**Product**
A human-sized, right-handed, five-fingered robot hand that fits on the end of a robot arm.

**Who needs it and why**
- Research labs and small automation firms order it from our catalogue to handle objects made for people.
- They need a pinch as well as a full-hand grip, and they repair their own equipment.

**Goals**
- Nine independently driven movements, with touch sensing on all five tips, at least 10 points on each.
- Lift 3 kg on one finger or on the thumb, and 10 kg on four closed fingers.
- Close an unloaded finger fully within 1 s.
- Keep hold of the load when the supply is cut, and hold for long periods without heating up.

**Limits**
- No more than 245 mm from mounting face to fingertip. Palm no wider than 115 mm, including the thumb's base but not the thumb itself.
- No more than 1.1 kg.
- All drives and control electronics inside the hand.
- 12 V supply, 60 W at most.
- Dry indoor use beside people. A 12 mm test finger must not reach the thumb's drive, wherever the thumb stands.

**Must fit**
- A hollow mounting base with the ISO 9409-1-50-4-M6 pattern: 63 mm face, 31.5 mm centring diameter, four M6 screws on a 50 mm circle and one 6 mm dowel.
- RS485, CAN, Ethernet, USB-C and power connections, reached through the middle of that base.

**Making and selling**
- 150 a year.
- A premium product: function comes before cost, but waste doesn't.
- We are a small robotics workshop. This volume can't pay for hardened production tools for the housings, and a few technicians assemble by hand.
- A damaged finger must be replaceable without scrapping the hand.

## Design

**What 3 kg means at a finger**

The brief gives no load point, so I take two. In the crook of the middle joint, 30 N acts 44 mm from the knuckle. With the share passed on by the coupled joint, that asks 1.38 N m of the drive. At the fingertip pad it asks about 2.6 N m. The first must be possible for any length of time; the second may use the motor's current limit. Ten kilograms on four fingers is 24.5 N each if shared evenly, so it is the lighter case per finger.

**Spending nine axes**

Driving both joints of four fingers would use eight axes and leave one for the thumb, which then couldn't both turn across the palm and close. I give each finger one bending drive and couple its middle joint. The thumb gets three axes: rotation, swing and tip flexion. The last two let the index and middle fingers swing 10° each way, though past 5° a neighbour has to bend or swing aside. The ring and little fingers don't swing.

**Drives in the palm, links to the fingers**

A drive inside the finger would be tidy. But a gearmotor with its screw is 40 + 26 = 66 mm long, and the first segment has 40 mm between its joints. A 10.5 mm linear actuator, 52 mm between its eyes, is too long as well, and its 100 N on an 8 mm arm would give only 0.8 N m. Tendons from the palm would need the same 170 N or so, plus a return and regular tensioning. Rigid links push and pull.

So four 16 mm coreless gearmotors stand side by side in the palm, at 22.4 mm pitch. Each turns a Tr 4 x 1 screw. A bronze slider runs in a milled channel and pushes a 23 mm stainless link onto the finger's crank, whose arm is 8 mm at both ends of travel.

- Torque: the motor's 0.069 N m would give 434 N without friction. About 185 N is left, which after the pins' friction gives 1.45 N m continuous, and 2.6 N m at 1.5 A.
- Speed: 1,060 rpm x 1 mm gives 17.7 mm/s, so the 15.7 mm stroke takes 0.89 s.
- Holding: the screw's slope is 0.091 against an effective friction of 0.104. It locks, but narrowly. In a PTFE grease with a friction of 0.08, the effective 0.083 would let the load slide. So screws, guides, pins and worms run in plain lithium grease without PTFE.

**Coupling the middle joint**

A strut runs from the palm side of the knuckle to the back of the end link, so bending the knuckle curls the tip. Its arm about the middle joint shrinks from 5.7 mm open to 2.9 mm closed. A pad load puts 1.07 N m on that joint, so the closed strut is pushed with about 370 N. It is bowed by 3 mm to pass the joints, and its 3 x 3.6 mm section sees about 210 MPa. That calls for 420 stainless sheet, laser cut with reamed eyes.

**Swinging two fingers**

The index and middle knuckles turn on 4 mm pins held at both ends. A bought 100 N actuator pushes a 20 mm lever at a slant, which leaves an arm of 16.6 mm at worst and, after friction, a rating of 1.55 N m. The other two knuckles fill their housings' windows from side to side, so the same housing serves all four fingers.

**A thumb that holds without current**

At the thumb's pad, 30 N acts up to 96 mm from the swing axis: 2.9 N m. The 12 mm gearmotor gives 0.33 N m by itself, and a planetary head alone would need a brake. A single-start worm with a 25-tooth wheel gives the torque and should spare the brake. After losses it gives 3.2 N m continuous, and its 5° lead should hold without power. The same gears turn the thumb across the palm, with a faster motor: 1.9 N m continuous and 3.6 N m at the limit.

The swing motor lies inside the thumb, and its worm walks round a wheel fixed to the carrier. Thrust bearings at both ends of each worm keep axial load off the gearmotors. A third 100 N actuator bends the tip with 0.5 N m, against the 0.37 N m that 30 N on its pad asks.

**Closing the thumb's root**

The thumb turns 90°, and one cover can't close the opening at both ends. Two root covers turn with the thumb. A loose visor lies between them and the palm's mound, and the covers push it along after 23° of free travel. The layers lap by 3.5° or more, with 0.5 mm gaps.

**Materials and processes at 150 a year**

- Load-bearing frames, knuckles and end links are milled. 6061 serves for the wrist flange, palm frame, drive housings and first segments, and 7075 for the small knuckles, end links and thumb pieces. The wrist flange is turned first.
- The curved shells are PA12, printed from powder and painted. They need no tools and can carry bosses, ducts and undercuts.
- Bushes are turned bronze, shafts turned stainless steel and sliders milled bronze. Drive lids, drive links and struts are laser-cut sheet.
- The soft pads are silicone, pressed in simple moulds.
- Motors, actuators, worm sets, bearings, sensors and touch arrays are bought.

The palm shell is only 2 mm thick, so seven bosses carry a grip's pressure to the frame behind it.

**Wires through moving joints**

Each tip has a 4 x 4 array with a 0.6 mm high-flex lead. It winds on hubs of 4.2 mm radius, so its centre line bends at 7.5 diameters. A closing finger draws about 14 mm from a heat-set S beside the strut. The thumb's leads cross into the palm on the rotation axis, where they only twist.

The port board lies in the wrist, with its sockets in the spigot's face. The main board stands behind the finger motors. It limits the total current to 4.8 A, so a full grasp tightens its digits in turn. Its touch clock line has a 1 kOhm pull-up, because the line can't rise by itself. If one lead shorts behind its 3.3 kOhm resistor, the line still reaches 3.3 x 3.3/4.3 = 2.5 V, and the other arrays need 2.3 V.

**Assembly and service**

Each finger is built as a module with its motor. The thumb is built on its carrier and hung in its bracket. Bracket and frame are joined, then set on the wrist flange with dowels. The four modules follow, each held by four M2 screws, then the palm shell, main board, plugs and back shell.

To change a finger, both shells come off, its leads are freed and four screws release the module. An index or middle finger also has its actuator's shoulder screw. The touch lead is soldered to its plug's tails and bonded in the palm, so this is a bench job.

**Check against the brief**

- Nine driven axes: met. Touch points: met, 16 on each tip for the 10 asked.
- Pinch and full-hand grip: not shown. Turned by 34°, the thumb's tip lines up with the index finger, but how their pads meet, and how the whole hand closes round an object, has to be worked out in the model.
- Length: met, 219 of 245 mm from the mounting face, 222 mm with the spigot. Palm width: met, about 104 of 115 mm over the thumb's mound.
- Mass: to be weighed. The parts add up to an estimated 981 g, which is under 1.1 kg.
- 3 kg on a finger: to be tested. The crook takes 1.38 of 1.45 N m, which leaves 5% at an assumed friction of 0.1, and lifting at the pad takes all of the 2.6 N m limit. If either falls short, the finger needs a stronger motor. Lifting sideways with the index or middle finger is missed: 30 N x 60 mm asks 1.8 N m of a swing drive that gives 1.55. Before release the drive's lever must grow from 20 to 24 mm, which gives 1.55 x 24/20 = 1.86 N m but slows the swing by a sixth and shifts the actuators, two palm screws and the thumb's leads. Their new places have still to be worked out, because the index finger's actuator would come down in front of the window that the leads pass through. The 1.86 N m is only 3% over, at an assumed friction, so this lift is to be tested.
- 3 kg on the thumb: missed for long holds, the rest to be tested. With the hand on its side and the thumb stretched out, rotation needs about 3.6 N m, all that the motor has. If that falls short, its gearhead needs a higher reduction than 44:1, which slows the turn; its fit in the palm has still to be worked out. The printed tip shell may also creep; I estimate its lasting limit near 25 N. That misses the 30 N asked, so before release the shell must be made in aluminium instead of PA12, at more cost and about 6 g more weight. Its shape has still to be worked out for metal: the 2 mm duct would come out rough and could chafe the touch lead, and the thinnest edge may not print.
- 10 kg on four fingers: met by calculation with the load in the crooks and shared evenly, about 1.1 of 1.45 N m each. An uneven share is to be tested.
- Closing time: to be timed. The 0.89 s holds at the motor's idle speed, and leaves 0.11 s for starting, stopping and friction.
- Holding without power: to be tested, because the margin of the screws and worms is narrow even in plain lithium grease. Below a friction of 0.088 a finger's screw slides, and at 0.11 the lasting lift in the crook falls short. A dropped load could hurt someone, so before release the grease must be shown to hold the full load, warm and shaken, and still let the motors lift it. Long holds without heating hang on the same lock, because it lets the motors be switched off.
- Drives and electronics inside the hand: met.
- Dry indoor use: met; the joints are open, so wet work is ruled out.
- Use beside people: open. Drives that lock also keep hold of a trapped hand when the supply is cut, so a safe grip force and a way to free the hand must be settled before release.
- 12 V, 60 W: the limiter is set for it; to be tested. The motor bridges may overheat at 1.4 W each, so they are measured on the first board.
- Test finger: to be tested, with an estimated 4 mm to spare at the worms and the rotation wheel.
- Mounting pattern and ports: met, with a 63 mm face, a 31.5 mm spigot, four M6 and a 6 mm dowel hole on a 50 mm circle, and all five ports inside the spigot.
- Replaceable finger: met, with soldering.
- Cost: not costed.

Some tight fits remain. The fixed knuckles have 0.02 mm of room in their windows and may need fitting by hand. The thumb's swing has 0.1 mm of end play and could bind. Screw heads sit closely in the flanges' counterbores, and the tip shell has one very thin edge. The tolerances of these places must be worked out before parts are ordered. The model doesn't have the longer swing levers or the aluminium tip shell yet.

design.py (build123d, millimetres) builds the pieces and their assembly, and ends with product, the parts list, where each made piece names the folder of its shop programs. Its other words: bodies: what moves as one, the first standing still; joins: how the copies of a body hold; joints: a tree, each at 0 in the pose drawn; stops: copies that meet at the end of a range; loops: pins that close a linkage; couples: gears, screws, belts and cables; followers: pushed along until they touch; cables: drawn only; order: each copy with the way it comes from, and how far; show: about six seconds of the product at work; stands: false if it is held, hung or bolted down; mounted: what a wall, door or bench holds; part_of: the larger machine; carries: the load of its use; yearly: how many are made in a year; spec: the ratings, loads, sizes and flows of such a product; drives: what moves each axis; tools: tool points with their payload. Part 1 of 4:

FILE: design.py
"""Five-finger linkage hand with nine driven axes and touch-sensing tips."""

import math
from bisect import bisect
from functools import cache
from itertools import accumulate

from build123d import *


# ---------------------------------------------------------------- axes
FINGER_PITCH, INDEX_X, KNUCKLE_Y = 22.4, 31.3, -7
KNUCKLE_Z = {"index": 130, "middle": 132, "ring": 130, "little": 121}
FINGER_X = {name: INDEX_X - k * FINGER_PITCH for k, name in enumerate(KNUCKLE_Z)}
SWINGING = ("index", "middle")
MID_JOINT = (3, 40)  # y, z from the knuckle pin
SWING_Z = -16  # swing axis below the knuckle pin
THUMB_AXIS, THUMB_TURN = (27, -20), 38  # upright axis; the thumb points so far from -y toward +x
THUMB_ROOT, THUMB_RISE = (26, 55), 47  # swing axis: radius, height; slope of the thumb
TIP_JOINT = (84.5, 4)  # along and across the thumb from its swing axis

# ---------------------------------------------------------------- skin
# Rows: place along the body, from and to across, from and to in depth, corner radius in front and behind.
PALM_ROWS = [
    (7, -34, 34, -34, 34, 35, 35), (12, -34.3, 34.3, -34.1, 34.1, 35, 35), (16, -35.4, 35.4, -33.9, 33.9, 34, 34),
    (21, -38.3, 38, -33.4, 33.4, 33, 33), (29, -43.3, 43, -33, 32.4, 28, 30), (38, -46.9, 46.5, -32.5, 30, 21, 25),
    (48, -48, 47.5, -31, 28.4, 18, 21), (60, -49, 47, -27, 27.4, 14, 18), (72, -49.3, 45.3, -22.5, 26, 10, 15),
    (85, -49.3, 44.6, -20.8, 24.3, 8, 12), (100, -49.3, 44.6, -20.2, 21.5, 7, 9), (115, -49.3, 44.6, -19.2, 18.6, 7, 7),
    (138, -49.3, 44.6, -17.8, 13.5, 7, 7)]
SHELL_WALL, SHELL_FOOT, SHELL_LAP = 2, 9, 1.5
FRONT_EDGE = [(-55, 114.6), (-27, 114.6, 6), (-20, 123.5, 8), (-4, 124, 8), (0, 125.7, 8), (18, 125.7, 8), (22, 123.6, 8), (55, 123.6)]
BACK_EDGE = [(-55, 123.3), (-45, 123.3, 4), (-36, 126, 12), (-27, 123.3, 4), (-22, 131.3, 4), (-13.5, 134, 12), (-2.3, 131.3, 6),
             (9, 135, 12), (20, 131.3, 6), (31.3, 134, 12), (40, 131.3, 4), (55, 131.3)]
STRUT_NOTCH = (4, -7.5)  # in the front edge under each finger: half width, and its floor from the knuckle pin
EDGE_STEP_Y = -6  # where the side walls rise from the front edge to the back edge
CHEEK = (30, 60, 19, 81)  # the side cheek lies behind the thumb's ball, where the palm shell can't pass: from and to in x and in z
CHEEK_TONGUE = (1.5, 7, 30, 76)  # glued inside the back shell: thickness, reach, from and to in z
RIB_TOP, RIB_PITCH, RIB_WIDTH, RIB_HEIGHT = 120.2, 5.1, 2, 0.6
RIB_SPANS = 2 * [[(-20, 39.5)]] + [[(-43, 39.5)]] + 2 * [[(-43, -38), (-14.5, 39.5)]] + [[(-43, 39.5)]] + 3 * [[(-43, 4)]] + [[(-43, 3)]] + 5 * [[(-43, -1.5)]]
RIDGE_RADIUS, RIDGE_FOOT, RIDGE_ROWS = 17, 1.5, [(78, -0.4), (93, 0.4), (108, 1.1), (123, 1.6), (137, 1.8)]  # knuckle ridges on the back; rows: height, and how far they stand out
# Half outlines (radius, height) round the thumb's upright axis.
MOUND = [(0, 19.3), (11, 21), (18, 24.5), (24.9, 31.2), (28.4, 44), (28.7, 56), (26.4, 69), (20.7, 82), (11, 90.5), (0, 93)]
ROOT_BALL = [(0, 24.2), (10, 25.1), (16.5, 27.6), (22.2, 33.2), (25, 44.4), (25.3, 55.8), (23, 68), (18.3, 76.3), (10.5, 80.4), (0, 81.1)]
COVER_WALL, COVER_GAP = 1.3, 0.5
ROOT_WALL, ROOT_WALL_SPAN = 2.5, (49, 72)  # the root covers are thicker round their screws, between these heights
SOCKET_OPEN = (-55, 105)  # the mound's window, as directions of the thumb
ROOT_WINGS = 85  # how far the root covers reach round to each side of the thumb
HOOD_RADIUS, HOOD_HALF_WIDTH, HOOD_LIP = 25.8, 15.3, ((27, 37.3), (32.5, 26))  # the lip stays within 11 of the raised thumb's heel
# The visor nests between root covers and mound, and laps both by 3.5 degrees or more wherever the thumb points. Lugs on the hood's lip push it round.
VISOR_WALL, VISOR_WINGS, VISOR_WINDOW, VISOR_BRIDGES = 1.1, 107, 58.5, (16.5, 13.5)  # wings and window in degrees to each side; radius at which the window begins, below and above
VISOR_LUG = (35.5, 32.5)  # degrees to each side of the thumb, lower edge
VISOR_PEG, VISOR_HUB, VISOR_LAP, VISOR_FORK = 4, 7, 5.2, 0.9  # it turns on a peg at each pole of the ball: radius of its hubs and of the forks in them, thickness of a fork
VISOR_TRAVEL, VISOR_HEELS = (-9.5, 35.5), (11, -143.1, 119.3)  # two heels meet the bracket's foot at the ends of its travel: radius, and degrees round from its middle
VISOR_OUTSIDE, VISOR_POLES = COVER_GAP + VISOR_WALL, ((ROOT_BALL[0][1], -1), (ROOT_BALL[-1][1], 1))
VISOR_HUB_TOP = COVER_GAP + 2 * VISOR_FORK + 0.1
END_ROWS = [
    (37, -8.2, 8.2, -5.5, 14.6, 8, 7), (45, -8.3, 8.3, -6, 13.6, 8, 7), (53, -8.3, 8.3, -7.5, 11.6, 8, 8), (59, -8.2, 8.2, -9, 9.4, 9, 8),
    (62.5, -8.2, 8.2, -9.8, 8, 9, 9), (65, -8.4, 8.4, -12.4, 7, 9, 9), (70, -8.7, 8.7, -15.3, 4.5, 10, 10), (76, -8.7, 8.7, -18.3, 1.2, 10, 10),
    (81, -8.1, 8.1, -20.1, -2, 10, 10), (85, -6.8, 6.8, -20.4, -5.5, 10, 10), (88, -4.7, 4.7, -19, -9.3, 10, 10),
    (89.5, -2.5, 2.5, -17.2, -12.2, 10, 10), (90, -0.7, 0.7, -15.6, -14.2, 10, 10)]
THUMB_ROWS = [
    (-18.5, -1, 1, -8, -5.5), (-18, -4.5, 4.5, -11.5, -2), (-16, -8.7, 8.7, -16.5, 3.3), (-12, -12, 12, -21.3, 8.3), (-6, -14, 14, -24.2, 12),
    (0, -14.5, 14.5, -24.8, 13.2), (12, -14.5, 14.5, -24.6, 12.2), (27, -13.9, 13.9, -24, 10.5), (38, -13.1, 13.1, -23.4, 8.7),
    (48, -12.2, 12.2, -23, 6.8), (57, -11.4, 11.4, -21.9, 6.3), (70, -10.5, 10.5, -16.6, 7.4), (82, -9.9, 9.9, -12.3, 10), (93, -9.6, 9.6, -8, 13)]
THUMB_SEAM = [(58, -30), (52.5, -8), (47, 0.5, 3), (3, 0.5, 3), (-3, 17)]  # between cover and shell, seen from the side
THUMB_END = -4.5  # the shell's level end, from the tip joint
GREASE_HOLE = (-3, 2)  # in the thumb cover, over the worm: place along the thumb, diameter
TIP_ROWS = [
    (-3.9, -4, 13.3, -8.8, 8.8), (-0.5, -4.1, 13.8, -9.3, 9.3), (3, -4.2, 14.3, -9.6, 9.6), (9, -4, 15.2, -9.7, 9.7), (14, -2.8, 16, -9.6, 9.6),
    (18.5, 0, 16.4, -8.6, 8.6), (22, 3.8, 16, -6.6, 6.6), (24.2, 7.8, 14.4, -3.6, 3.6), (25, 10.6, 12.2, -0.8, 0.8)]

FINGER_PAD = (-2.2, 66.7, 30, 62.5)  # the pad's seat passes through y, z and leans so far; the pad's lower end
THUMB_PAD = (4, 5.5, 16)  # the same for the thumb, whose pad ends at that point
ARRAY_SIZE, ARRAY_THICK = 10, 1  # 4 x 4 touch points
ARRAY_SEAT, ARRAY_AT = {"finger": 4.5, "thumb": 3.5}, {"finger": 10, "thumb": 6}  # height and place of their raised seat, which leave 1.7 or more of silicone over its corners

# ---------------------------------------------------------------- fits
RUN, SLIP, PRESS, END_PLAY = 0.03, 0.01, 0.02, 0.05  # holes over and under a ground pin; play along it, on each side
BUSH_PRESS, BUSH_CLOSE = 0.03, 0.02  # a turned bush over its seat, and how far its bore closes when it is pressed in
PRINT_PLAY, BOND_LINE = 0.2, 0.15  # round a printed piece, on each side; the epoxy between a tip's shell and its stem
PIN, LINK_PIN, STUD, SHAFT, LEAD_IN = 3, 2.5, 4, 5, 0.3
BUSH_SEAT, BUSH_LENGTH = 4, 2.5
FLANGE_RIM, FLANGE_THICK = 0.8, 0.4  # a bush is pressed in up to its flange
BUSH_ROOM = FLANGE_THICK + END_PLAY
CLEAR = {1.6: 1.8, 2: 2.2, 2.2: 2.4, 2.5: 2.7, 3: 3.4}  # clearance holes
PITCH = {1.6: 0.35, 2: 0.4, 2.5: 0.45, 3: 0.5, 4: 1, 6: 1}  # 4 is the lead screw, Tr 4 x 1
SCREW_DEPTH = 4.5
# Gearmotors: diameter and length of the gearhead, diameter of the motor, whole length, pitch circle and size of the two face screws.
GEARMOTORS = {"Finger": (16, 14, 15.6, 40, 13, 2), "Rotation": (16, 14, 15.6, 40, 11, 1.6), "Swing": (14, 17, 12, 43, 11, 1.6)}
PILOT, PILOT_LENGTH = 7, 1.4

# ---------------------------------------------------------------- finger, from its knuckle pin
FINGER_HALF, FINGER_FRONT, FINGER_SPLIT, FINGER_BACK, FINGER_ROUND = 8.5, -5, 9, 15, 6
CRANK_PIN, CRANK_EYE = (8.3, -7.3), 3.2  # an arm of 8 at both ends of the stroke
STRUT_FOOT, STRUT_HEAD = (-4.2, -4.8), (MID_JOINT[0] + 4.7, MID_JOINT[1] - 4.3)
STRUT_BOW, STRUT_THICK, STRUT_HALF, STRUT_EYE = [(-3.9, 0.6), (0, 6.5), (7.2, 23.5)], 3, 1.8, 2.5
EYE, SMALL_EYE, STRUT_SLOT, SLOT_ROOT = 3.6, 2.7, 1.6, 1.56
KNUCKLE_HALF, KNUCKLE_FOOT = 4, -19.6
ROOT_SLOT, ROOT_SLIT = (KNUCKLE_HALF + BUSH_ROOM, 7.8), (1.7, 15)  # half width and top of the T in the finger's root
ROOT_SLOT_BACK, LINK_SLOT = 5.1, 2.2  # the touch lead passes between this face and the knuckle's hub
CHANNEL_HALF, CHANNEL_FLOOR, CHANNEL_SPAN = ROOT_SLOT[0], -3.4, (4, 25)
FORK_HALF, FORK_FLOOR, SCOOP = 5.8, 26, ((1.6, 34.3), 27.5)  # scoop that the end segment folds into: centre of its root, height of its lip
END_HALF, END_HUB, END_STEM = 4, FORK_HALF - BUSH_ROOM, (3.5, 0, 7, 45.5, 58)  # stem: half width, front, back, shoulder, top
END_SCREW_Z, END_TONGUE = 47.5, (3.3, 12.4, 31.5)  # the tongue covers the back of the mid-joint: half width, inner face, lower end
COVER_SCREW, COVER_SEAT, COVER_SPAN = (6.3, 15), 1.8, (-3, 38.8)
FINS, LANE_BACK = (1.75, 2.7, 9, 27), 12.8  # the cover's fins part the touch lead's lane from the strut: from and to in x and in z
HEAD_FRONT, HEAD_FOOT, WINDOW_HALF, KNUCKLE_WINDOW = -9.4, -19.8, 5.6, (-7.1, 1.2)  # the housing's head holds the stud on both sides of the knuckle
KNUCKLE_HUB, SWING_BUSH_SEAT = (KNUCKLE_WINDOW[0] + BUSH_ROOM, KNUCKLE_WINDOW[1] - BUSH_ROOM), 5.5
LEVER, LEVER_ROOT, LEVER_FACES, LEVER_SLOT_Y = 20, -29.3, (-9, -1), -5.7

# ---------------------------------------------------------------- finger drive
LINK_LENGTH, LINK_THICK, LINK_EYE, BALL_SEAT, BALL_D, BALL_WIDTH = 23, 2, 4, 6, 4.9, 4
SLIDER_Y, SCREW_Y, STROKE = 9.3, 15.6, (-0.4, 15.8)
SLIDER_Z = CRANK_PIN[1] - math.sqrt(LINK_LENGTH ** 2 - (SLIDER_Y - CRANK_PIN[0]) ** 2)
SLIDER_HALF, SLIDER_SPAN, SLIDER_NUT, SLIDER_PLAY = 4, (-12.4, 3.2), (11.6, -4.4), 0.05  # the block round the nut: its front and its top
SUNK_PIN = 7  # a pin through a slider or the tip's crank ends 0.5 under both faces, clear of the walls that they run between
SLIDER_SHOULDER, MAGNET, MAGNET_Z = (13.5, -1.6), (3, 0.5), -7
STOP_PIN = (16.5, SLIDER_Z + STROKE[1] + SLIDER_SHOULDER[1] + LINK_PIN / 2)  # the slider's shoulder meets it 1 degree past the closed finger
HOUSING_HALF, HOUSING_FRONT, HOUSING_BACK, HOUSING_TOP, HOUSING_FOOT = 8, 3.5, 20, -12.2, -45.6
GUIDE_HALF, GUIDE_FLOOR, GUIDE_END, MOTOR_WALL_BACK = SLIDER_HALF + SLIDER_PLAY, 5, -43.1, 24
HOUSING_BOLTS = [(x, z) for z in (-25, -39.5) for x in (-6, 6)]
FACE_SCREWS = [(0, SCREW_Y + way * GEARMOTORS["Finger"][4] / 2) for way in (-1, 1)]
SIDE_SCREW, SIDE_SCREW_SEAT, LID_THICK, TRAVEL_SENSOR_Z = (12, -15.6), 2.2, 2, -29.5
LEAD_SCREW, LEAD_SCREW_LENGTH, LEAD_NUT = 4, 26.3, (6, 7)  # the screw fills the nut over the whole stroke
MAGNET_Y = HOUSING_BACK - SLIDER_PLAY - MAGNET[1] - 0.1
SHOULDER, SHOULDER_SEAT = (8, 2.5), 4.8  # the shoulder screws: length of shoulder and thread; how deep the shoulder stands in the frame
ACTUATOR_BODY, ACTUATOR_EYE = (10.5, 4.5, 38.5), 3  # diameter, from and to; the eyes' radius and width
SWING_REACH, SWING_LEAN = 52, {"index": 22, "middle": 11}  # between the actuator's eyes; its slope

# ---------------------------------------------------------------- thumb drives
MODULE, TEETH, WORM_D, WHEEL_WIDTH, BACKLASH = 0.8, 25, 9.2, 6, 0.08
WORM_LEAD, WHEEL_D = math.pi * MODULE, TEETH * MODULE
CENTRES, WHEEL_PIN, WHEEL_FLAT = (WORM_D + WHEEL_D) / 2, (5.8, -142), 9  # spring pin: radius, angle from the worm; the flat behind it clears the thumb
# Along the worm, from the wheel's middle toward the motor.
WORM_SPAN, MOTOR_SHAFT = (-4.8, 5.6), (3, 1, 9)  # the motor's shaft: diameter, its flat from the axis, length
THRUST_BEARINGS = {"Far": (PIN, 8, 3.5), "Near": (SHAFT, 10, 4)}  # F3-8M and F5-10M: bore, outside, height
FAR_FACE, NEAR_FACE = WORM_SPAN[0] - THRUST_BEARINGS["Far"][2] - END_PLAY, WORM_SPAN[1] + THRUST_BEARINGS["Near"][2]
FAR_WALL, MOTOR_WALL, MOTOR_FACE = (FAR_FACE - BUSH_LENGTH, FAR_FACE), (8.6, 11.1), 14.1
WORM_BORE, WORM_BUSH_LENGTH = 11, 3  # the worm goes in through the bore that the motor flange closes
FLANGE_EAR, FLANGE_HALF, FACE_SCREW_SEAT, MOTOR_TURN = 9.6, 5.8, 12.8, 45
SWING_EAR, SWING_HOLE, SWING_LUG = 9.1, 2.4, (6.1, 2)  # the swing motor's flange is screwed on from the thumb's root, where drill and driver reach; the lugs' rear face and half height
TROUGH, WHEEL_ROOM = 8.5, 11.7
CARRIER_HALF, CARRIER_CHEEK, CARRIER_FRONT, CARRIER_SET_Z, CARRIER_BOSS = 5.3, 8.4, 10, 47, (7, 0.5)
ROOT_SCREWS = [(7, 61), (7, 66.8)]
BEARING, INNER_RING = (13, 4, 15, 1), 7.4  # F695: outside, width, flange
ARMS, ARM_RADIUS = ((28, 31.5), (71.3, 75)), 8.2
WHEEL_Z = ARMS[0][1] + BEARING[3] + WHEEL_WIDTH / 2
CARRIER_SPAN = (WHEEL_Z + WHEEL_WIDTH / 2, ARMS[1][0] - BEARING[3] - END_PLAY)
SPINE, BRACKET_FOOT, BRACKET_BAR = (-11.5, -7, 31), (29, 3), (5.9, 11.8)  # spine: front, back, outer side; the bar over the worm, from its axis
BRACKET_BOLTS, BRACKET_PINS = [(27, 52), (23, 65)], [(19.5, 58), (28, 62)]
THUMB_HALF, THUMB_SLOT, THUMB_LUG, RAILS, THUMB_BUSH_SEAT = 8, 5.6, 11.1, (-7.3, 0.5), 6.5
TIP_FORK, TIP_HALF, TIP_STEM = (4.1, 6), 4, (5.6, 10.6, 14)
THUMB_RIBS = (35, 37)  # carry a grip from the shell to the rails
TIP_SCREW, TIP_SCREW_SEAT = (8.1, 11.3), 6.3
TIP_ANCHOR, TIP_CRANK = (30.5, -2), (0.3, -7.5)  # the actuator's rear eye on the thumb; its front eye from the tip joint
# Along and across the thumb, and the frame's half width there.
THUMB_SCREWS, THUMB_SCREW_SEAT = {"cover": [(18.4, -4.3, THUMB_LUG), (50, -13.5, 8.8)], "shell": [(55, -4.5, THUMB_HALF)]}, 1.6
SENSOR_D, SENSOR_THICK, SENSOR_EAR, SENSOR_TURN, SENSOR_Y = 11, 2.2, 10.5, -45, THUMB_HALF + 0.5

# ---------------------------------------------------------------- wrist and palm
FLANGE_D, FLANGE_TOP, SPIGOT_D, SPIGOT_HEIGHT = 63, 16, 31.5, 3
FLANGE_DECK, FOOT_PADS, FLANGE_POCKET = 12, (-14.2, 9), (-12, 12, -26, -15)  # the top is cut down to the deck, but for a pad under each foot
# The mounting base is made to each customer's sizes: a hollow ring round the plugs, screwed from below into four M6 and a dowel hole
MOUNT_CIRCLE, MOUNT_DOWEL = 50, 6
RECESS, RECESS_FLOOR = (-16, 16, -13, 19), 7
FOOT_BOLTS = {"frame": [(-24.4, -11.5), (-19.5, -6.5)], "bracket": [(23.5, -7), (23.5, -0.5)]}
FOOT_DOWELS, DOWEL_DEPTH = {"frame": (-24.6, -5.3), "bracket": (19.2, -3.8)}, 5.5  # a round hole in the frame and a slot in the bracket take them
FOOT_BOLT_SEAT, FOOT_BOLT_DEPTH, WRIST_SCREW = 10, 8, (5.6, 12.5)
PORTS = {"RS485": (9, 0, 3.5, 6), "CAN": (3.7, 0, 3.5, 6), "power": (-2.6, 0.2, 5.2, 10.2), "Ethernet": (-8.9, 0.4, 3.5, 7.5), "USB": (0, -8.8, 9, 3.2)}
PORT_GAP, POWER_PITCH, BOARD_PLAY, PORT_BOARD_SCREWS = 0.4, 5, 0.5, [(x, y) for y in (-8.5, 8.5) for x in (-11.5, 11.5)]
RELIEFS, RELIEF_FLOOR = [(-9, 9, -12.7, 18.7), (-15.7, 15.7, -6, 6), (-12.8, 12.8, 11.2, 16.4)], 4.4  # under the port board's pads
FRAME_FRONT, FRAME_WEB, FRAME_BACK, FRAME_COLUMN, FRAME_EDGE = -17.5, -7, -2.7, -10, -20.8  # the column's inner side; the top edge from each knuckle pin
FRAME_POCKET, FRAME_SLOT = [(-39.5, 46.5), (-12.5, 46.5), (-12.5, 63.5), (-43, 63.5)], (2.9, -41, -24.5)  # save weight: in the column, and under each module
WINDOW, FRAME_WINDOWS = (12, 6.4), [(-1.5, 60.5), (21.5, 79.5), (-37, 70.5)]  # ways for the leads
PALM_SCREWS = [(-24, 80.5), (-23.9, 52.4), (-2.3, 70.5)]
PALM_PROPS, HEEL_PROP, BOSS_D = [(x, 102) for x in (-23, -2.3, 20.1)], (-13.5, 30), 5.6  # carry the grip from the palm shell to the frame
DRIVER_HOLES, DRIVER_HOLE = PALM_SCREWS[1:], 3.2  # in the main board, over the palm screws that it covers
POSTS, POST_LENGTH = [(-24.7, 68), (20.1, 70), (-30.5, 31.5), (20.1, 50.5)], 20
BOARD, BOARD_THICK = (-34, 32, 24.5, 79.4), 1.6
# Sockets on the main board: x, z, and the way their leads leave, in degrees from +x toward +z.
TOUCH_SOCKETS = {name: (x, 76, 90) for name, x in (("little", -30), ("ring", -18), ("middle", 3.5), ("index", 13), ("thumb", 28))}
AXIS_SOCKETS = {"little": (-29, 59.5, 180), "ring": (-29, 50, 180), "middle swing": (-29, 40.5, 180), "index swing": (-18.5, 29, 270),
                "tip": (27, 62, 0), "swing": (27, 52.5, 0), "index": (27, 43, 0), "middle": (27, 33.5, 0), "rotation": (19.2, 29, 270)}
POWER_SOCKET, BUS_SOCKET = (-7.4, 29.5, 270), (6.7, 28.5, 270)
SOCKETS = {"axis": (7.8, 4.5, 1.2), "touch": (6, 4.3, 2.9), "bus": (14, 4.3, 2.9), "power": (10.2, 6, 2)}  # width, depth, height
BUS_LINES = ("LINE_TXP", "LINE_TXN", "LINE_RXP", "LINE_RXN", "USB_DM", "USB_DP", "VBUS", "GND", "CAN_L", "CAN_H", "RS485_B", "RS485_A")
PORT_BUS_SOCKET, PORT_POWER_PADS = (3.7, 14.5), [(-10.7, 14.5), (-6.5, 14.5)]
TOUCH_WAY = [(0, -9.6, 70.5), (0, -2.6, 74.5), (-5.2, 2.2, 63), (-5.6, 5.4, 52), (-5, 6.9, 44.5)]  # the touch lead's duct through a finger's end shell
TIP_WAY = [(1.8, 2.5, 10.5), (4, 4, 9.8), (7.2, 5.9, 7.3), (5.8, 5.7, 2.9)]
TOUCH_LEAD, BEND = 0.6, 3.3  # its diameter; another lead's bend radius in diameters
TOUCH_BEND, LOOP_BEND = 7.5 * TOUCH_LEAD, 9 * TOUCH_LEAD  # a touch lead's least radius, and that of its slack loops
LEAD_HUB = TOUCH_BEND - TOUCH_LEAD / 2  # radius of the hubs that it winds on at knuckle, mid-joint and thumb tip

# ---------------------------------------------------------------- sketches
def disc(a, b, d):
    return Face(Wire.make_circle(d / 2, Plane((a, b, 0))))


def belt(*rounds):
    """The outline that runs anticlockwise round circles (a, b, r); a negative r is a hollow, none a corner."""
    rounds = [(Vector(c[0], c[1]), c[2] if len(c) > 2 else 0) for c in rounds]
    runs = []
    for (p, r), (q, s) in zip(rounds, rounds[1:] + rounds[:1]):
        way = (q - p).normalized().rotate(Axis.Z, math.degrees(math.asin((r - s) / (q - p).length)))
        out = Vector(way.Y, -way.X)
        runs.append((p + out * r, q + out * s, way))
    edges = []
    for (start, end, way), following in zip(runs, runs[1:] + runs[:1]):
        edges.append(Edge.make_line(start, end))
        if (following[0] - end).length > 1e-6:
            edges.append(Edge.make_tangent_arc(end, way, following[0]))
    return Face(Wire(edges))


def outline(*corners):
    """A polygon through corners (a, b) or (a, b, fillet radius)."""
    points = [Vector(c[0], c[1]) for c in corners]
    if sum(p.cross(q).Z for p, q in zip(points, points[1:] + points[:1])) < 0:
        return outline(*corners[::-1])
    rounds = []
    for k, (p, corner) in enumerate(zip(points, corners)):
        r = corner[2] if len(corner) > 2 else 0
        back, on = (points[k - 1] - p).normalized(), (points[(k + 1) % len(points)] - p).normalized()
        centre = p + (back + on) * (r / abs(on.cross(back).Z)) if r else p
        rounds.append((centre.X, centre.Y, math.copysign(r, on.cross(back).Z)))
    return belt(*rounds)


def rect(a0, a1, b0, b1, r=0):
    return outline((a0, b0, r), (a1, b0, r), (a1, b1, r), (a0, b1, r))


def polar(radius, angle, about=(0, 0)):
    return about[0] + radius * math.cos(math.radians(angle)), about[1] + radius * math.sin(math.radians(angle))


def along_x(sketch, x0, x1, mode=Mode.ADD):
    """Extrudes a sketch drawn in y, z."""
    extrude(Plane.YZ.offset(x0) * sketch, x1 - x0, dir=(1, 0, 0), mode=mode)


def along_y(sketch, y0, y1, mode=Mode.ADD):
    """Extrudes a sketch drawn in x, z."""
    extrude(Plane.XZ.offset(-y0) * sketch, y1 - y0, dir=(0, 1, 0), mode=mode)


def along_z(sketch, z0, z1, mode=Mode.ADD):
    """Extrudes a sketch drawn in x, y."""
    extrude(Plane.XY.offset(z0) * sketch, z1 - z0, dir=(0, 0, 1), mode=mode)


def turned(*corners, mode=Mode.ADD):
    """Revolves a half section (radius, z) about z."""
    revolve(Plane.XZ * outline(*corners), Axis.Z, mode=mode)


def reamed(axis, centre, d, mouth, end, both=False):
    """A hole along x, y or z for a pin, shaft or bush, with a lead-in at its mouth or at both ends."""
    k, r, depth = "xyz".index(axis), d / 2, abs(end - mouth)
    far = [(r, depth - LEAD_IN), (r + LEAD_IN, depth)] if both else [(r, depth)]
    frame = Plane((*centre[:k], mouth, *centre[k:]), z_dir=tuple((end - mouth) * (i == k) for i in range(3)))
    add(frame * Solid.revolve(Plane.XZ * outline((0, 0), (r + LEAD_IN, 0), (r, LEAD_IN), *far, (0, depth)), 360, Axis.Z), mode=CUT)


def rounded(corners, radius):
    """Where a way through corners begins, enters and leaves each bend, and ends: (point, direction). A corner's fourth number is a radius of its own."""
    radii, corners = [(*p, radius)[3] for p in corners], [Vector(*p[:3]) for p in corners]
    ways = [(b - a).normalized() for a, b in zip(corners, corners[1:])]
    stations = [(corners[0], ways[0])]
    for corner, r, before, after in zip(corners[1:], radii[1:], ways, ways[1:]):
        reach = max(r * math.tan(math.radians(before.get_angle(after)) / 2), 1)
        stations += [(corner - before * reach, before), (corner + after * reach, after)]
    return [*stations, (corners[-1], ways[-1])]


def duct(corners, d):
    """A round way for a touch lead, open at both ends."""
    (first, start), *bends, (last, end) = rounded(corners, TOUCH_BEND)
    stations = [(first - start, start), *bends, (last + end * 2, end)]
    path = [Edge.make_tangent_arc(p, u, q) if k % 2 else Edge.make_line(p, q) for k, ((p, u), (q, _)) in enumerate(zip(stations, stations[1:]))]
    return Solid.sweep(Face(Wire.make_circle(d / 2, Plane(stations[0][0], z_dir=start))), Wire(path))


CUT, KEEP = Mode.SUBTRACT, Mode.INTERSECT


# ---------------------------------------------------------------- sculpted bodies
def section(z, x0, x1, y0, y1, front=99, back=99, full=2.0, count=24):
    """A smooth closed outline at height z; full is 2 for round corners and more for fuller ones."""
    x, y, fine = (x0 + x1) / 2, (y0 + y1) / 2, []
    for k in range(400):
        c, s = math.cos(turn := (k + 100.5) * math.pi / 200), math.sin(turn)
        a, b = (min(back if s > 0 else front, half) for half in (x1 - x, y1 - y))
        fine.append(Vector(x + math.copysign(x1 - x - a + a * abs(c) ** (2 / full), c), y + math.copysign(y1 - y - b + b * abs(s) ** (2 / full), s), z))
    fine = [Vector(x, y1, z), *fine, Vector(x, y1, z)]
    run = [0, *accumulate((q - p).length for p, q in zip(fine, fine[1:]))]
    spots = [(bisect(run, s := run[-1] * k / count) - 1, s) for k in range(count)]
    points = [fine[i] + (fine[i + 1] - fine[i]) * ((s - run[i]) / (run[i + 1] - run[i])) for i, s in spots]
    return Wire([Edge.make_spline(points, periodic=True, parameters=list(range(count + 1)))])


def row_between(rows, k, t):
    """The row at the fraction t from row k to the next, on curves that never overshoot."""
    steps = [math.hypot(b[0] - a[0], max(abs(v - u) for u, v in zip(a[1:5], b[1:5]))) for a, b in zip(rows, rows[1:])]
    rates = [[(v - u) / h for u, v in zip(a, b)] for a, b, h in zip(rows, rows[1:], steps)]
    slopes = [rates[0], *([2 * p * q / (p + q) if p * q > 0 else 0 for p, q in zip(a, b)] for a, b in zip(rates, rates[1:])), rates[-1]]
    return [(1 + 2 * t) * (1 - t) ** 2 * a + t * t * (3 - 2 * t) * b + t * (1 - t) * steps[k] * ((1 - t) * p - t * q)
            for a, b, p, q in zip(rows[k], rows[k + 1], slopes[k], slopes[k + 1])]


def row_at(rows, z):
    k = bisect([r[0] for r in rows], z) - 1
    return row_between(rows, k, (z - rows[k][0]) / (rows[k + 1][0] - rows[k][0]))


def body(rows, sections=26, **shape):
    """A loft along z through evenly spaced sections."""
    run = [0, *accumulate(math.hypot(b[0] - a[0], max(abs(v - u) for u, v in zip(a[1:5], b[1:5]))) for a, b in zip(rows, rows[1:]))]
    spots = [(min(bisect(run, s := run[-1] * k / (sections - 1)), len(rows) - 1) - 1, s) for k in range(sections)]
    return Solid.make_loft([section(*row_between(rows, k, (s - run[k]) / (run[k + 1] - run[k])), **shape) for k, s in spots])


def inside(rows, wall):
    """The rows of the room behind a wall."""
    out = []
    for k, row in enumerate(rows):
        before, after = rows[max(k - 1, 0)], rows[min(k + 1, len(rows) - 1)]
        slopes = [(after[i] - before[i]) / (after[0] - before[0]) for i in range(1, 5)]
        out.append((row[0], *(v + way * wall * math.hypot(1, m) for v, way, m in zip(row[1:5], (1, -1, 1, -1), slopes)), *(r - wall for r in row[5:])))
    return out


def egg_outline(points, grow=0.0):
    """A half outline (radius, z) from pole to pole, grown outward."""
    curve = Edge.make_spline([(*p, 0) for p in points], [(1, 0, 0), (-1, 0, 0)])
    moved = [curve @ (k / 16) + (curve % (k / 16)).cross(Vector(0, 0, 1)) * grow for k in range(17)]
    return Face(Wire([Edge.make_spline(moved, [(1, 0, 0), (-1, 0, 0)]), Edge.make_line(moved[-1], moved[0])]))


def egg(points, grow=0.0, seam=180):
    return Solid.revolve(Plane.XZ * egg_outline(points, grow), 360, Axis.Z).rotate(Axis.Z, seam)


@cache
def palm_body(wall=0.0):
    return body(inside(PALM_ROWS, wall), count=72)


@cache
def thumb_body(wall=0.0):
    rows = inside(THUMB_ROWS[2:], wall)
    dome = [(r[0] + wall, r[1] * 0.85, r[2] * 0.85, r[3] + 0.3, r[4] - 0.3) for r in THUMB_ROWS[:2]] if wall else THUMB_ROWS[:2]
    if wall:
        rows[0] = (rows[0][0] + wall, THUMB_ROWS[2][1] + 0.7 * wall, THUMB_ROWS[2][2] - 0.7 * wall, THUMB_ROWS[2][3] + 0.6 * wall, THUMB_ROWS[2][4] - 0.6 * wall)
    return body(dome + rows, 36, full=2.4).transform_shape(Plane((0, 0, 0), (0, 1, 0), (1, 0, 0)).reverse_transform)


@cache
def end_body():
    return body(END_ROWS, 36, full=2.1)


@cache
def tip_body():
    return body(TIP_ROWS, full=2.25)


# ---------------------------------------------------------------- places
FINGER = {name: Pos(FINGER_X[name], KNUCKLE_Y, z) for name, z in KNUCKLE_Z.items()}
CARRIER = Pos(*THUMB_AXIS) * Rot(0, 0, THUMB_TURN - 90)
THUMB = CARRIER * Pos(THUMB_ROOT[0], 0, THUMB_ROOT[1]) * Rot(0, -THUMB_RISE, 0)
TIP = THUMB * Pos(TIP_JOINT[0], 0, TIP_JOINT[1]) * Rot(0, THUMB_RISE, 0)

ROTATION_GEARS = Pos(*THUMB_AXIS, WHEEL_Z) * Rot(0, 0, 90)  # x toward the worm, y toward its motor
SWING_GEARS = THUMB * Location(Plane((0, 0, 0), (0, 0, -1), (0, -1, 0)))
WORM_AXIS = Location(Plane((CENTRES, 0, 0), (1, 0, 0), (0, 1, 0)))
FLANGE_SCREWS, SWING_SCREWS = ([(0, way * ear) for way in (-1, 1)] for ear in (FLANGE_EAR, SWING_EAR))
MOTOR_SCREWS = [polar(GEARMOTORS["Swing"][4] / 2, angle) for angle in (90 - MOTOR_TURN, 270 - MOTOR_TURN)]
FINGER_SEAT = Pos(0, *FINGER_PAD[:2]) * Rot(90 + FINGER_PAD[2], 0, 0)  # z out of the seat, y toward the tip
THUMB_SEAT = Pos(THUMB_PAD[0], 0, THUMB_PAD[1]) * Rot(0, THUMB_PAD[2], 0) * Location(Plane((0, 0, 0), (0, -1, 0), (-1, 0, 0)))
FRAME_GROOVE = KNUCKLE_Y + HOUSING_FRONT
BOARD_Y = FRAME_BACK + POST_LENGTH
ACTUATOR_Y = KNUCKLE_Y + LEVER_SLOT_Y
LEVER_TIP = {name: (FINGER_X[name], KNUCKLE_Z[name] + SWING_Z - LEVER) for name in SWINGING}
ANCHOR = {name: polar(SWING_REACH, 180 + SWING_LEAN[name], LEVER_TIP[name]) for name in SWINGING}
MOUNT_HOLES = [polar(MOUNT_CIRCLE / 2, 45 + 90 * k) for k in range(4)]
ROTATION_WORM = (THUMB_AXIS[1] + CENTRES, WHEEL_Z)
SWING_PIN = polar(WHEEL_PIN[0], THUMB_RISE - 90 + WHEEL_PIN[1], THUMB_ROOT)
SIDE_SCREWS = [(way, FINGER_X[name] + way * HOUSING_HALF, KNUCKLE_Y + SIDE_SCREW[0], KNUCKLE_Z[name] + SIDE_SCREW[1]) for way, name in ((1, "index"), (-1, "little"))]


def sided(a, b):
    """A span on one side of the middle plane, and its mirror image."""
    return (a, b), (-b, -a)


def wedge(start, end, reach=80):
    """A sector about the origin, between two directions."""
    return outline((0, 0), *(polar(reach, start + (end - start) * k / 4) for k in range(5)))


# ---------------------------------------------------------------- wrist and frame
def recess_corners(less=0.0):
    """The recess for the port board, with its corners cut back from the mounting screws."""
    x0, x1, y0, y1 = (v + way * less for v, way in zip(RECESS, (1, -1, 1, -1)))
    return [(x0 + 2.8, y0), (x1 - 2.8, y0), (x1, y0 + 2.8), (x1, y1 - 6), (x1 - 6, y1), (x0 + 6, y1), (x0, y1 - 6), (x0, y0 + 2.8)]


def make_wrist_flange():
    with BuildPart() as flange:
        rim, spigot = FLANGE_D / 2, SPIGOT_D / 2
        turned((0, 0), (spigot - 0.3, 0), (spigot, 0.3), (spigot, SPIGOT_HEIGHT), (rim - 0.3, SPIGOT_HEIGHT), (rim, SPIGOT_HEIGHT + 0.3),
               (rim, FLANGE_TOP - 0.5), (rim - 0.5, FLANGE_TOP), (0, FLANGE_TOP))
        for span in ((-rim, FOOT_PADS[0]), (FOOT_PADS[1], rim)):
            along_z(rect(-rim, rim, *span), FLANGE_DECK, FLANGE_TOP, CUT)
        along_z(rect(*RECESS[:2], -rim, rim), FLANGE_DECK, FLANGE_TOP, CUT)
        along_z(rect(*FLANGE_POCKET, 3.2), RECESS_FLOOR, FLANGE_TOP, CUT)
        along_z(outline(*((*corner, 3.2) for corner in recess_corners())), RECESS_FLOOR, FLANGE_TOP, CUT)
        for relief in RELIEFS:
            along_z(rect(*relief, 2.1), RELIEF_FLOOR, RECESS_FLOOR, CUT)
        for name, (x, y, w, h) in PORTS.items():
            a, b = w / 2 + PORT_GAP, h / 2 + PORT_GAP
            keyed, plain = (a - 0.1 if name == "power" else 1.1), (b - 0.1 if name == "USB" else 1.1)
            along_z(outline((x - a, y - b, plain), (x + a, y - b, plain), (x + a, y + b, max(keyed, plain)), (x - a, y + b, max(keyed, plain))), 0, RECESS_FLOOR, CUT)
        for x, y in MOUNT_HOLES:
            along_z(disc(x, y, 6), 0, FLANGE_TOP, CUT)
        reamed("z", (0, MOUNT_CIRCLE / 2), MOUNT_DOWEL, SPIGOT_HEIGHT, FLANGE_TOP)
        for x, y in sum(FOOT_BOLTS.values(), []):
            along_z(disc(x, y, CLEAR[3]), 0, FLANGE_TOP, CUT)
            along_z(disc(x, y, 5.7), 0, FOOT_BOLT_SEAT, CUT)
        for centre in FOOT_DOWELS.values():
            reamed("z", centre, LINK_PIN - PRESS, FLANGE_TOP, FLANGE_TOP - DOWEL_DEPTH - 1)
        for x, y in PORT_BOARD_SCREWS:
            along_z(disc(x, y, 2), RECESS_FLOOR - SCREW_DEPTH, RECESS_FLOOR, CUT)
        for span in sided(rim - 7, rim):
            along_x(disc(*WRIST_SCREW, 2), *span, CUT)
    return flange.part


def frame_outline():
    """The frame seen from the palm: a foot, a column, and a top bar that steps up or down from finger to finger."""
    index, middle, ring, little = (z + FRAME_EDGE for z in KNUCKLE_Z.values())
    right, left, sill = INDEX_X + 10.2, FINGER_X["little"] - 10.2, WHEEL_Z + BRACKET_BAR[1] + 0.3
    steps = [x - FINGER_PITCH / 2 for x in FINGER_X.values()]
    return outline((-27.5, FLANGE_TOP), (RECESS[0] + 1, FLANGE_TOP), (FRAME_COLUMN, 24), (FRAME_COLUMN, sill, 3), (SPINE[2] + 0.5, sill, 2), (SPINE[2] + 0.5, 83, 3), (right, 83, 2),
                   (right, index), (steps[0] + 1.5, index, 2.1), (steps[0] - 1.5, middle), (steps[1] + 1.5, middle), (steps[1] - 1.5, ring, 2.1), (steps[2] - 1, ring), (steps[2] - 1, little, 2.1),
                   (left, little), (left, 66, 20), (-41, 38, 20), (-27.5, 20, 5))


def window(grow):
    a, b = (size / 2 + grow for size in WINDOW)
    return rect(-a, a, -b, b, 2.2 + grow)


def make_palm_frame():
    with BuildPart() as frame:
        along_y(frame_outline(), FRAME_FRONT, FRAME_BACK)
        along_y(outline((-60, 66), (FRAME_COLUMN, 66, 4), (FRAME_COLUMN, 40), (60, 40), (60, 130), (-60, 130)), FRAME_FRONT, FRAME_WEB, CUT)
        along_y(outline(*((*corner, 3.2) for corner in FRAME_POCKET)), FRAME_FRONT, FRAME_WEB, CUT)
        for centre in FRAME_WINDOWS:
            along_y(Pos(*centre) * window(0), FRAME_FRONT, FRAME_BACK, CUT)
        for x, z in ANCHOR.values():
            along_y(disc(x, z, 6.4), ACTUATOR_Y + STRUT_SLOT, FRAME_WEB)
            along_y(disc(x, z, 2), FRAME_FRONT, FRAME_BACK, CUT)
            along_y(disc(x, z, LINK_PIN), FRAME_FRONT, ACTUATOR_Y + STRUT_SLOT + SHOULDER_SEAT, CUT)
        # Trough for the thumb's rotation motor, and a groove for each finger module, which stops on its end.
        along_y(rect(THUMB_AXIS[0] - MOTOR_FACE - GEARMOTORS["Rotation"][3] - 0.5, 10, WHEEL_Z - TROUGH, WHEEL_Z + TROUGH, 3.2), ROTATION_WORM[0] - TROUGH, FRAME_BACK, CUT)
        for name, x in FINGER_X.items():
            z, (half, low, high) = KNUCKLE_Z[name], FRAME_SLOT
            along_y(rect(x - HOUSING_HALF - END_PLAY, x + HOUSING_HALF + END_PLAY, z + HOUSING_FOOT, 130, 2.1), FRAME_GROOVE, FRAME_BACK, CUT)
            along_y(rect(x - half, x + half, z + low, z + high, 2.2), FRAME_WEB, FRAME_BACK, CUT)
            for dx, dz in HOUSING_BOLTS:
                along_y(disc(x + dx, z + dz, 2), FRAME_WEB, FRAME_BACK, CUT)
        for centres, d in ((BRACKET_BOLTS, CLEAR[2.5]), (PALM_SCREWS, CLEAR[2.2]), (POSTS, 2)):
            for centre in centres:
                along_y(disc(*centre, d), FRAME_FRONT, FRAME_BACK, CUT)
        for centre in BRACKET_PINS:
            reamed("y", centre, LINK_PIN, FRAME_BACK, FRAME_WEB)
        for x, y in FOOT_BOLTS["frame"]:
            along_z(disc(x, y, 3), FLANGE_TOP, FLANGE_TOP + FOOT_BOLT_DEPTH, CUT)
        reamed("z", FOOT_DOWELS["frame"], LINK_PIN + RUN, FLANGE_TOP, FLANGE_TOP + DOWEL_DEPTH + 0.5)
    return frame.part


def make_lead_guide():
    """Lines a window of the frame, so that the leads don't chafe."""
    with BuildPart() as guide:
        along_y(window(-0.15), FRAME_WEB, FRAME_BACK)
        along_y(window(1), FRAME_BACK, FRAME_BACK + 0.9)
        along_y(window(-1), FRAME_WEB, FRAME_BACK + 0.9, CUT)
    return guide.part


def bracket_walls():
    """From and to in x of the walls at the motor's end and the far end of the rotation worm."""
    return [(THUMB_AXIS[0] - b, THUMB_AXIS[0] - a) for a, b in (MOTOR_WALL, FAR_WALL)]


def make_thumb_bracket():
    (left, motor_face), (far_face, right) = bracket_walls()
    (front, back, side), (y, z), (x0, y0), (bar, sill) = SPINE, ROTATION_WORM, THUMB_AXIS, BRACKET_BAR
    with BuildPart() as arm:
        low, high = ARMS[1]
        along_z(belt((x0, y0, ARM_RADIUS), (side, front + 1), (motor_face, front + 1)), low - 3, high)
        along_x(rect(-40, front, low - 9, low, 2.1), 0, 40, CUT)
    with BuildPart() as far_wall:  # hangs from the bar, and thickens toward it
        along_x(belt((y, z, 3.2), (y + 3.2, z + sill), (front, z + sill), (front, z + bar)), far_face, right + 2)
        along_y(outline((right, z + 3), (right, z - 9), (right + 9, z - 9), (right + 9, z + sill), (right + 2, z + sill), (right + 2, z + bar)), front, BRACKET_FOOT[1], CUT)
    with BuildPart() as bracket:
        along_x(rect(front, BRACKET_FOOT[1], FLANGE_TOP, z - bar), left, BRACKET_FOOT[0])
        along_x(outline((front, FLANGE_TOP), (BRACKET_FOOT[1], FLANGE_TOP), (BRACKET_FOOT[1], z + bar), (y + 3.2, z + sill), (front, z + sill), (front, z + bar), (front - 1, z + 2), (front - 1, z - bar)), left, motor_face)
        along_x(rect(front, y + 3.2, z + bar, z + sill), left, far_face)
        along_x(rect(front, back, z + sill, ARMS[1][1]), left, side)
        along_z(belt((x0, y0, ARM_RADIUS), (BRACKET_FOOT[0], front + 1), (motor_face, front + 1)), *ARMS[0])
        add([arm.part, far_wall.part])
        along_z(disc(x0, y0, BEARING[0] - SLIP), ARMS[0][0], ARMS[1][1], CUT)
        reamed("x", (y, z), WORM_BORE + SLIP, left, motor_face)
        reamed("x", (y, z), BUSH_SEAT, right, far_face)
        for _, rise in FLANGE_SCREWS:
            along_x(disc(y, z + rise, 1.6), left, left + SCREW_DEPTH, CUT)
        for centre in BRACKET_BOLTS:
            along_y(disc(*centre, 2.5), front, back, CUT)
        for centre in BRACKET_PINS:
            reamed("y", centre, LINK_PIN, back, front)
        for centre in FOOT_BOLTS["bracket"]:
            along_z(disc(*centre, 3), FLANGE_TOP, FLANGE_TOP + FOOT_BOLT_DEPTH, CUT)
        along_z(Pos(*FOOT_DOWELS["bracket"]) * belt(*((x, 0, (LINK_PIN + RUN) / 2) for x in (-0.5, 0.5))), FLANGE_TOP, FLANGE_TOP + DOWEL_DEPTH, CUT)
        along_z(disc(*polar(SENSOR_EAR, 90, THUMB_AXIS), 1.6), ARMS[1][1] - SCREW_DEPTH, ARMS[1][1], CUT)
    return bracket.part


def motor_flange(ears, ear_radius, ear_hole):
    """Carries a thumb gearmotor on its pilot, and the worm's near journal in the same bore."""
    with BuildPart() as flange:
        spigot = (WORM_BORE - SLIP) / 2
        turned((0, NEAR_FACE), (spigot - LEAD_IN, NEAR_FACE), (spigot, NEAR_FACE + LEAD_IN), (spigot, MOTOR_WALL[1]), (0, MOTOR_WALL[1]))
        corner = FLANGE_HALF - 2
        along_z(belt((*ears[0], ear_radius), (corner, -corner, 2), (corner, corner, 2), (*ears[1], ear_radius), (-corner, corner, 2), (-corner, -corner, 2)), MOTOR_WALL[1], MOTOR_FACE)
        reamed("z", (0, 0), PILOT + SLIP, MOTOR_FACE, NEAR_FACE)
        for centre in ears:
            along_z(disc(*centre, ear_hole), NEAR_FACE, MOTOR_FACE, CUT)
        for centre in MOTOR_SCREWS:
            along_z(disc(*centre, CLEAR[1.6]), NEAR_FACE, MOTOR_FACE, CUT)
            along_z(disc(*centre, 3.1), NEAR_FACE, FACE_SCREW_SEAT, CUT)
    return flange.part


def make_motor_flange():
    return motor_flange(FLANGE_SCREWS, 1.8, CLEAR[1.6])


def make_swing_flange():
    """Its ears are tapped M2."""
    return motor_flange(SWING_SCREWS, SWING_LUG[1], 2)

# ---------------------------------------------------------------- finger drive
def make_drive_housing():
    half = HOUSING_HALF
    with BuildPart() as housing:
        along_y(outline((-half, HOUSING_FOOT, 2.2), (half, HOUSING_FOOT, 2.2), (half, HOUSING_TOP), (-half, HOUSING_TOP)), HOUSING_FRONT, MOTOR_WALL_BACK)
        along_y(rect(-half, half, GUIDE_END, HOUSING_TOP), HOUSING_BACK, MOTOR_WALL_BACK, CUT)
        along_y(rect(-GUIDE_HALF, GUIDE_HALF, GUIDE_END, 0, 2.1), GUIDE_FLOOR, HOUSING_BACK, CUT)
        along_z(outline((-half, HEAD_FRONT, 2), (half, HEAD_FRONT, 2), (half, HOUSING_FRONT), (-half, HOUSING_FRONT)), HEAD_FOOT, HOUSING_TOP)
        along_z(rect(-WINDOW_HALF, WINDOW_HALF, *KNUCKLE_WINDOW, 1.6), HEAD_FOOT, HOUSING_TOP, CUT)
        reamed("y", (0, SWING_Z), STUD - PRESS, HEAD_FRONT, GUIDE_FLOOR)
        reamed("z", (0, SCREW_Y), PILOT + SLIP, HOUSING_FOOT, GUIDE_END + 1)
        reamed("x", STOP_PIN, LINK_PIN - PRESS, half, -half)
        for centre in FACE_SCREWS:
            along_z(disc(*centre, CLEAR[2]), HOUSING_FOOT, GUIDE_END, CUT)
        for centre in HOUSING_BOLTS:
            along_y(disc(*centre, CLEAR[2]), HOUSING_FRONT, HOUSING_BACK, CUT)
        along_x(disc(*SIDE_SCREW, 2), -half, half, CUT)
    return housing.part


def make_drive_lid():
    """Stands on the housing's motor wall, with a notch over the face screw."""
    with BuildPart() as lid:
        along_z(rect(-HOUSING_HALF, HOUSING_HALF, GUIDE_END, HOUSING_TOP - 4, 1), 0, LID_THICK)
        along_z(rect(-2.2, 2.2, GUIDE_END - 3, GUIDE_END + 2.4, 1), 0, LID_THICK, CUT)
        for x, z in HOUSING_BOLTS:
            along_z(belt((x, z, CLEAR[2] / 2), (2 * x, z, CLEAR[2] / 2)), 0, LID_THICK, CUT)
    return lid.part


def make_slider():
    half, (low, high), (nut_front, nut_top) = SLIDER_HALF, SLIDER_SPAN, SLIDER_NUT
    back, slot = HOUSING_BACK - SLIDER_PLAY, LINK_SLOT - 0.1
    with BuildPart() as slider:
        along_y(outline((-half, low, 2.2), (half, low, 2.2), (half, high, 0.5), (-half, high, 0.5)), GUIDE_FLOOR + SLIDER_PLAY, back)
        along_y(rect(-half, half, SLIDER_SHOULDER[1], high), SLIDER_SHOULDER[0], back, CUT)
        along_y(rect(-slot, slot, nut_top, 9, 1.6), 0, back, CUT)
        along_y(rect(-slot, slot, low, high), 0, nut_front, CUT)
        reamed("x", (SLIDER_Y, 0), LINK_PIN - PRESS, half, -half)
        along_z(disc(0, SCREW_Y, LEAD_NUT[0] - BUSH_PRESS), low, low + LEAD_NUT[1], CUT)  # the nut pushes on the floor of its seat
        along_z(disc(0, SCREW_Y, 2 * slot), low, nut_top + 1.6, CUT)
        along_y(disc(0, MAGNET_Z, MAGNET[0] + 0.05), MAGNET_Y, back, CUT)
    return slider.part


def make_drive_link():
    with BuildPart() as link:
        waist = [(x, side * 5, -3) for x, side in ((6.4, -1), (LINK_LENGTH - 6.4, -1), (LINK_LENGTH - 6.4, 1), (6.4, 1))]
        along_z(belt((0, 0, LINK_EYE), *waist[:2], (LINK_LENGTH, 0, LINK_EYE), *waist[2:]), -LINK_THICK / 2, LINK_THICK / 2)
        for x in (0, LINK_LENGTH):
            reamed("z", (x, 0), BALL_SEAT - PRESS, LINK_THICK / 2, -LINK_THICK / 2)
    return link.part


# ---------------------------------------------------------------- finger
def knuckle_outline(front, back):
    return belt((0, 0, LEAD_HUB), (*STRUT_FOOT, SMALL_EYE), (front, -9), (front, KNUCKLE_FOOT), (back, KNUCKLE_FOOT), (back + 2.1, -6, -2.1))


def knuckle_head():
    """What both kinds of knuckle share: the slot for the strut and the holes for their pins."""
    along_y(rect(-STRUT_SLOT, STRUT_SLOT, STRUT_FOOT[1] - 4.2, 9, SLOT_ROOT), -9, 9, CUT)
    reamed("x", (0, 0), BUSH_SEAT, KNUCKLE_HALF, -KNUCKLE_HALF, both=True)
    reamed("x", STRUT_FOOT, LINK_PIN - PRESS, KNUCKLE_HALF, -KNUCKLE_HALF)


def make_swing_knuckle():
    """Its lever ends in a fork, which holds the actuator's pin on both sides."""
    tip, (front, back), (ear, heel) = SWING_Z - LEVER, KNUCKLE_HUB, LEVER_FACES
    with BuildPart() as knuckle:
        along_x(knuckle_outline(front, back), -KNUCKLE_HALF, KNUCKLE_HALF)
        along_x(outline((front, KNUCKLE_FOOT), (front, LEVER_ROOT, 2.1), (ear, LEVER_ROOT - 2), (ear, tip - 3), (heel, tip - 3), (heel, KNUCKLE_FOOT - 1.5, 2.1), (back, KNUCKLE_FOOT)), -KNUCKLE_HALF, KNUCKLE_HALF)
        along_y(belt((0, tip, 3), (KNUCKLE_HALF, LEVER_ROOT), (KNUCKLE_HALF, 9), (-KNUCKLE_HALF, 9), (-KNUCKLE_HALF, LEVER_ROOT)), -12, 9, KEEP)
        along_x(rect(LEVER_SLOT_Y - STRUT_SLOT, LEVER_SLOT_Y + STRUT_SLOT, -60, tip + 4.6, SLOT_ROOT), -5, 5, CUT)
        knuckle_head()
        reamed("y", (0, SWING_Z), SWING_BUSH_SEAT, front, back, both=True)
        reamed("y", (0, tip), LINK_PIN - PRESS, ear, heel)
    return knuckle.part


def make_fixed_knuckle():
    """Two pads fill the housing's window from side to side, so that it can't swing."""
    front, back = KNUCKLE_WINDOW[0] + END_PLAY, KNUCKLE_WINDOW[1] - END_PLAY
    with BuildPart() as knuckle:
        along_x(knuckle_outline(front, back), -KNUCKLE_HALF, KNUCKLE_HALF)
        along_x(rect(front + 1.6, back - 1.6, KNUCKLE_FOOT, HOUSING_TOP, 1), SLIP - WINDOW_HALF, WINDOW_HALF - SLIP)
        knuckle_head()
        reamed("y", (0, SWING_Z), STUD + RUN, front, back)
    return knuckle.part


def make_strut():
    (a, b, c), half = STRUT_BOW, STRUT_HALF
    with BuildPart() as strut:
        along_z(belt((*STRUT_FOOT, STRUT_EYE), (a[0] + 2 * half, a[1] - 0.6, -half), (*b, half), (*c, half), (*STRUT_HEAD, STRUT_EYE),
                     (c[0] - 2 * half, c[1] + 0.8, -half), (b[0] - 1.8 * half, b[1] + 1.7, -half), (*a, half)), -STRUT_THICK / 2, STRUT_THICK / 2)
        for centre in (STRUT_FOOT, STRUT_HEAD):
            reamed("z", centre, LINK_PIN + RUN, STRUT_THICK / 2, -STRUT_THICK / 2)
    return strut.part


def first_outline():
    """The first segment from the side: round root, crank, back edge, the mid-joint's ear and the scoop under it."""
    return belt((0, 0, -FINGER_FRONT), (*CRANK_PIN, CRANK_EYE), (FINGER_SPLIT + 2.1, -2.4, -2.1), (FINGER_SPLIT, 38), (*MID_JOINT, EYE),
                (*SCOOP[0], -2.1), (FINGER_FRONT, SCOOP[1]))


def make_first_segment():
    with BuildPart() as segment:
        along_x(first_outline(), -FINGER_HALF, FINGER_HALF)
        along_z(outline((-FINGER_HALF, FINGER_FRONT, FINGER_ROUND), (FINGER_HALF, FINGER_FRONT, FINGER_ROUND), (FINGER_HALF, 20), (-FINGER_HALF, 20)), -20, 50, KEEP)
        along_y(rect(-ROOT_SLOT[0], ROOT_SLOT[0], -20, ROOT_SLOT[1], 1.6), -9, ROOT_SLOT_BACK, CUT)
        along_y(rect(-LINK_SLOT, LINK_SLOT, -20, ROOT_SLOT[1] - 1), -9, 20, CUT)
        along_y(rect(-ROOT_SLIT[0], ROOT_SLIT[0], 0, ROOT_SLIT[1], 1.6), -9, 20, CUT)
        along_y(rect(-CHANNEL_HALF, CHANNEL_HALF, *CHANNEL_SPAN, 2.1), CHANNEL_FLOOR, 20, CUT)
        along_y(rect(-CHANNEL_HALF, CHANNEL_HALF, CHANNEL_SPAN[0], 40, 2.1), 0.5, 20, CUT)
        along_y(rect(-FORK_HALF, FORK_HALF, FORK_FLOOR, 60, 2.1), MID_JOINT[0] + 1, 20, CUT)
        along_y(rect(-FORK_HALF, FORK_HALF, SCOOP[0][1] - 1.3, 60, 2.1), -9, 20, CUT)
        for centre, d in (((0, 0), PIN), (MID_JOINT, PIN), (CRANK_PIN, LINK_PIN)):
            reamed("x", centre, d - PRESS, FINGER_HALF, -FINGER_HALF)
        for x in (-COVER_SCREW[0], COVER_SCREW[0]):
            along_y(disc(x, COVER_SCREW[1], 1.6), FINGER_SPLIT - SCREW_DEPTH - 1, FINGER_SPLIT, CUT)
    return segment.part
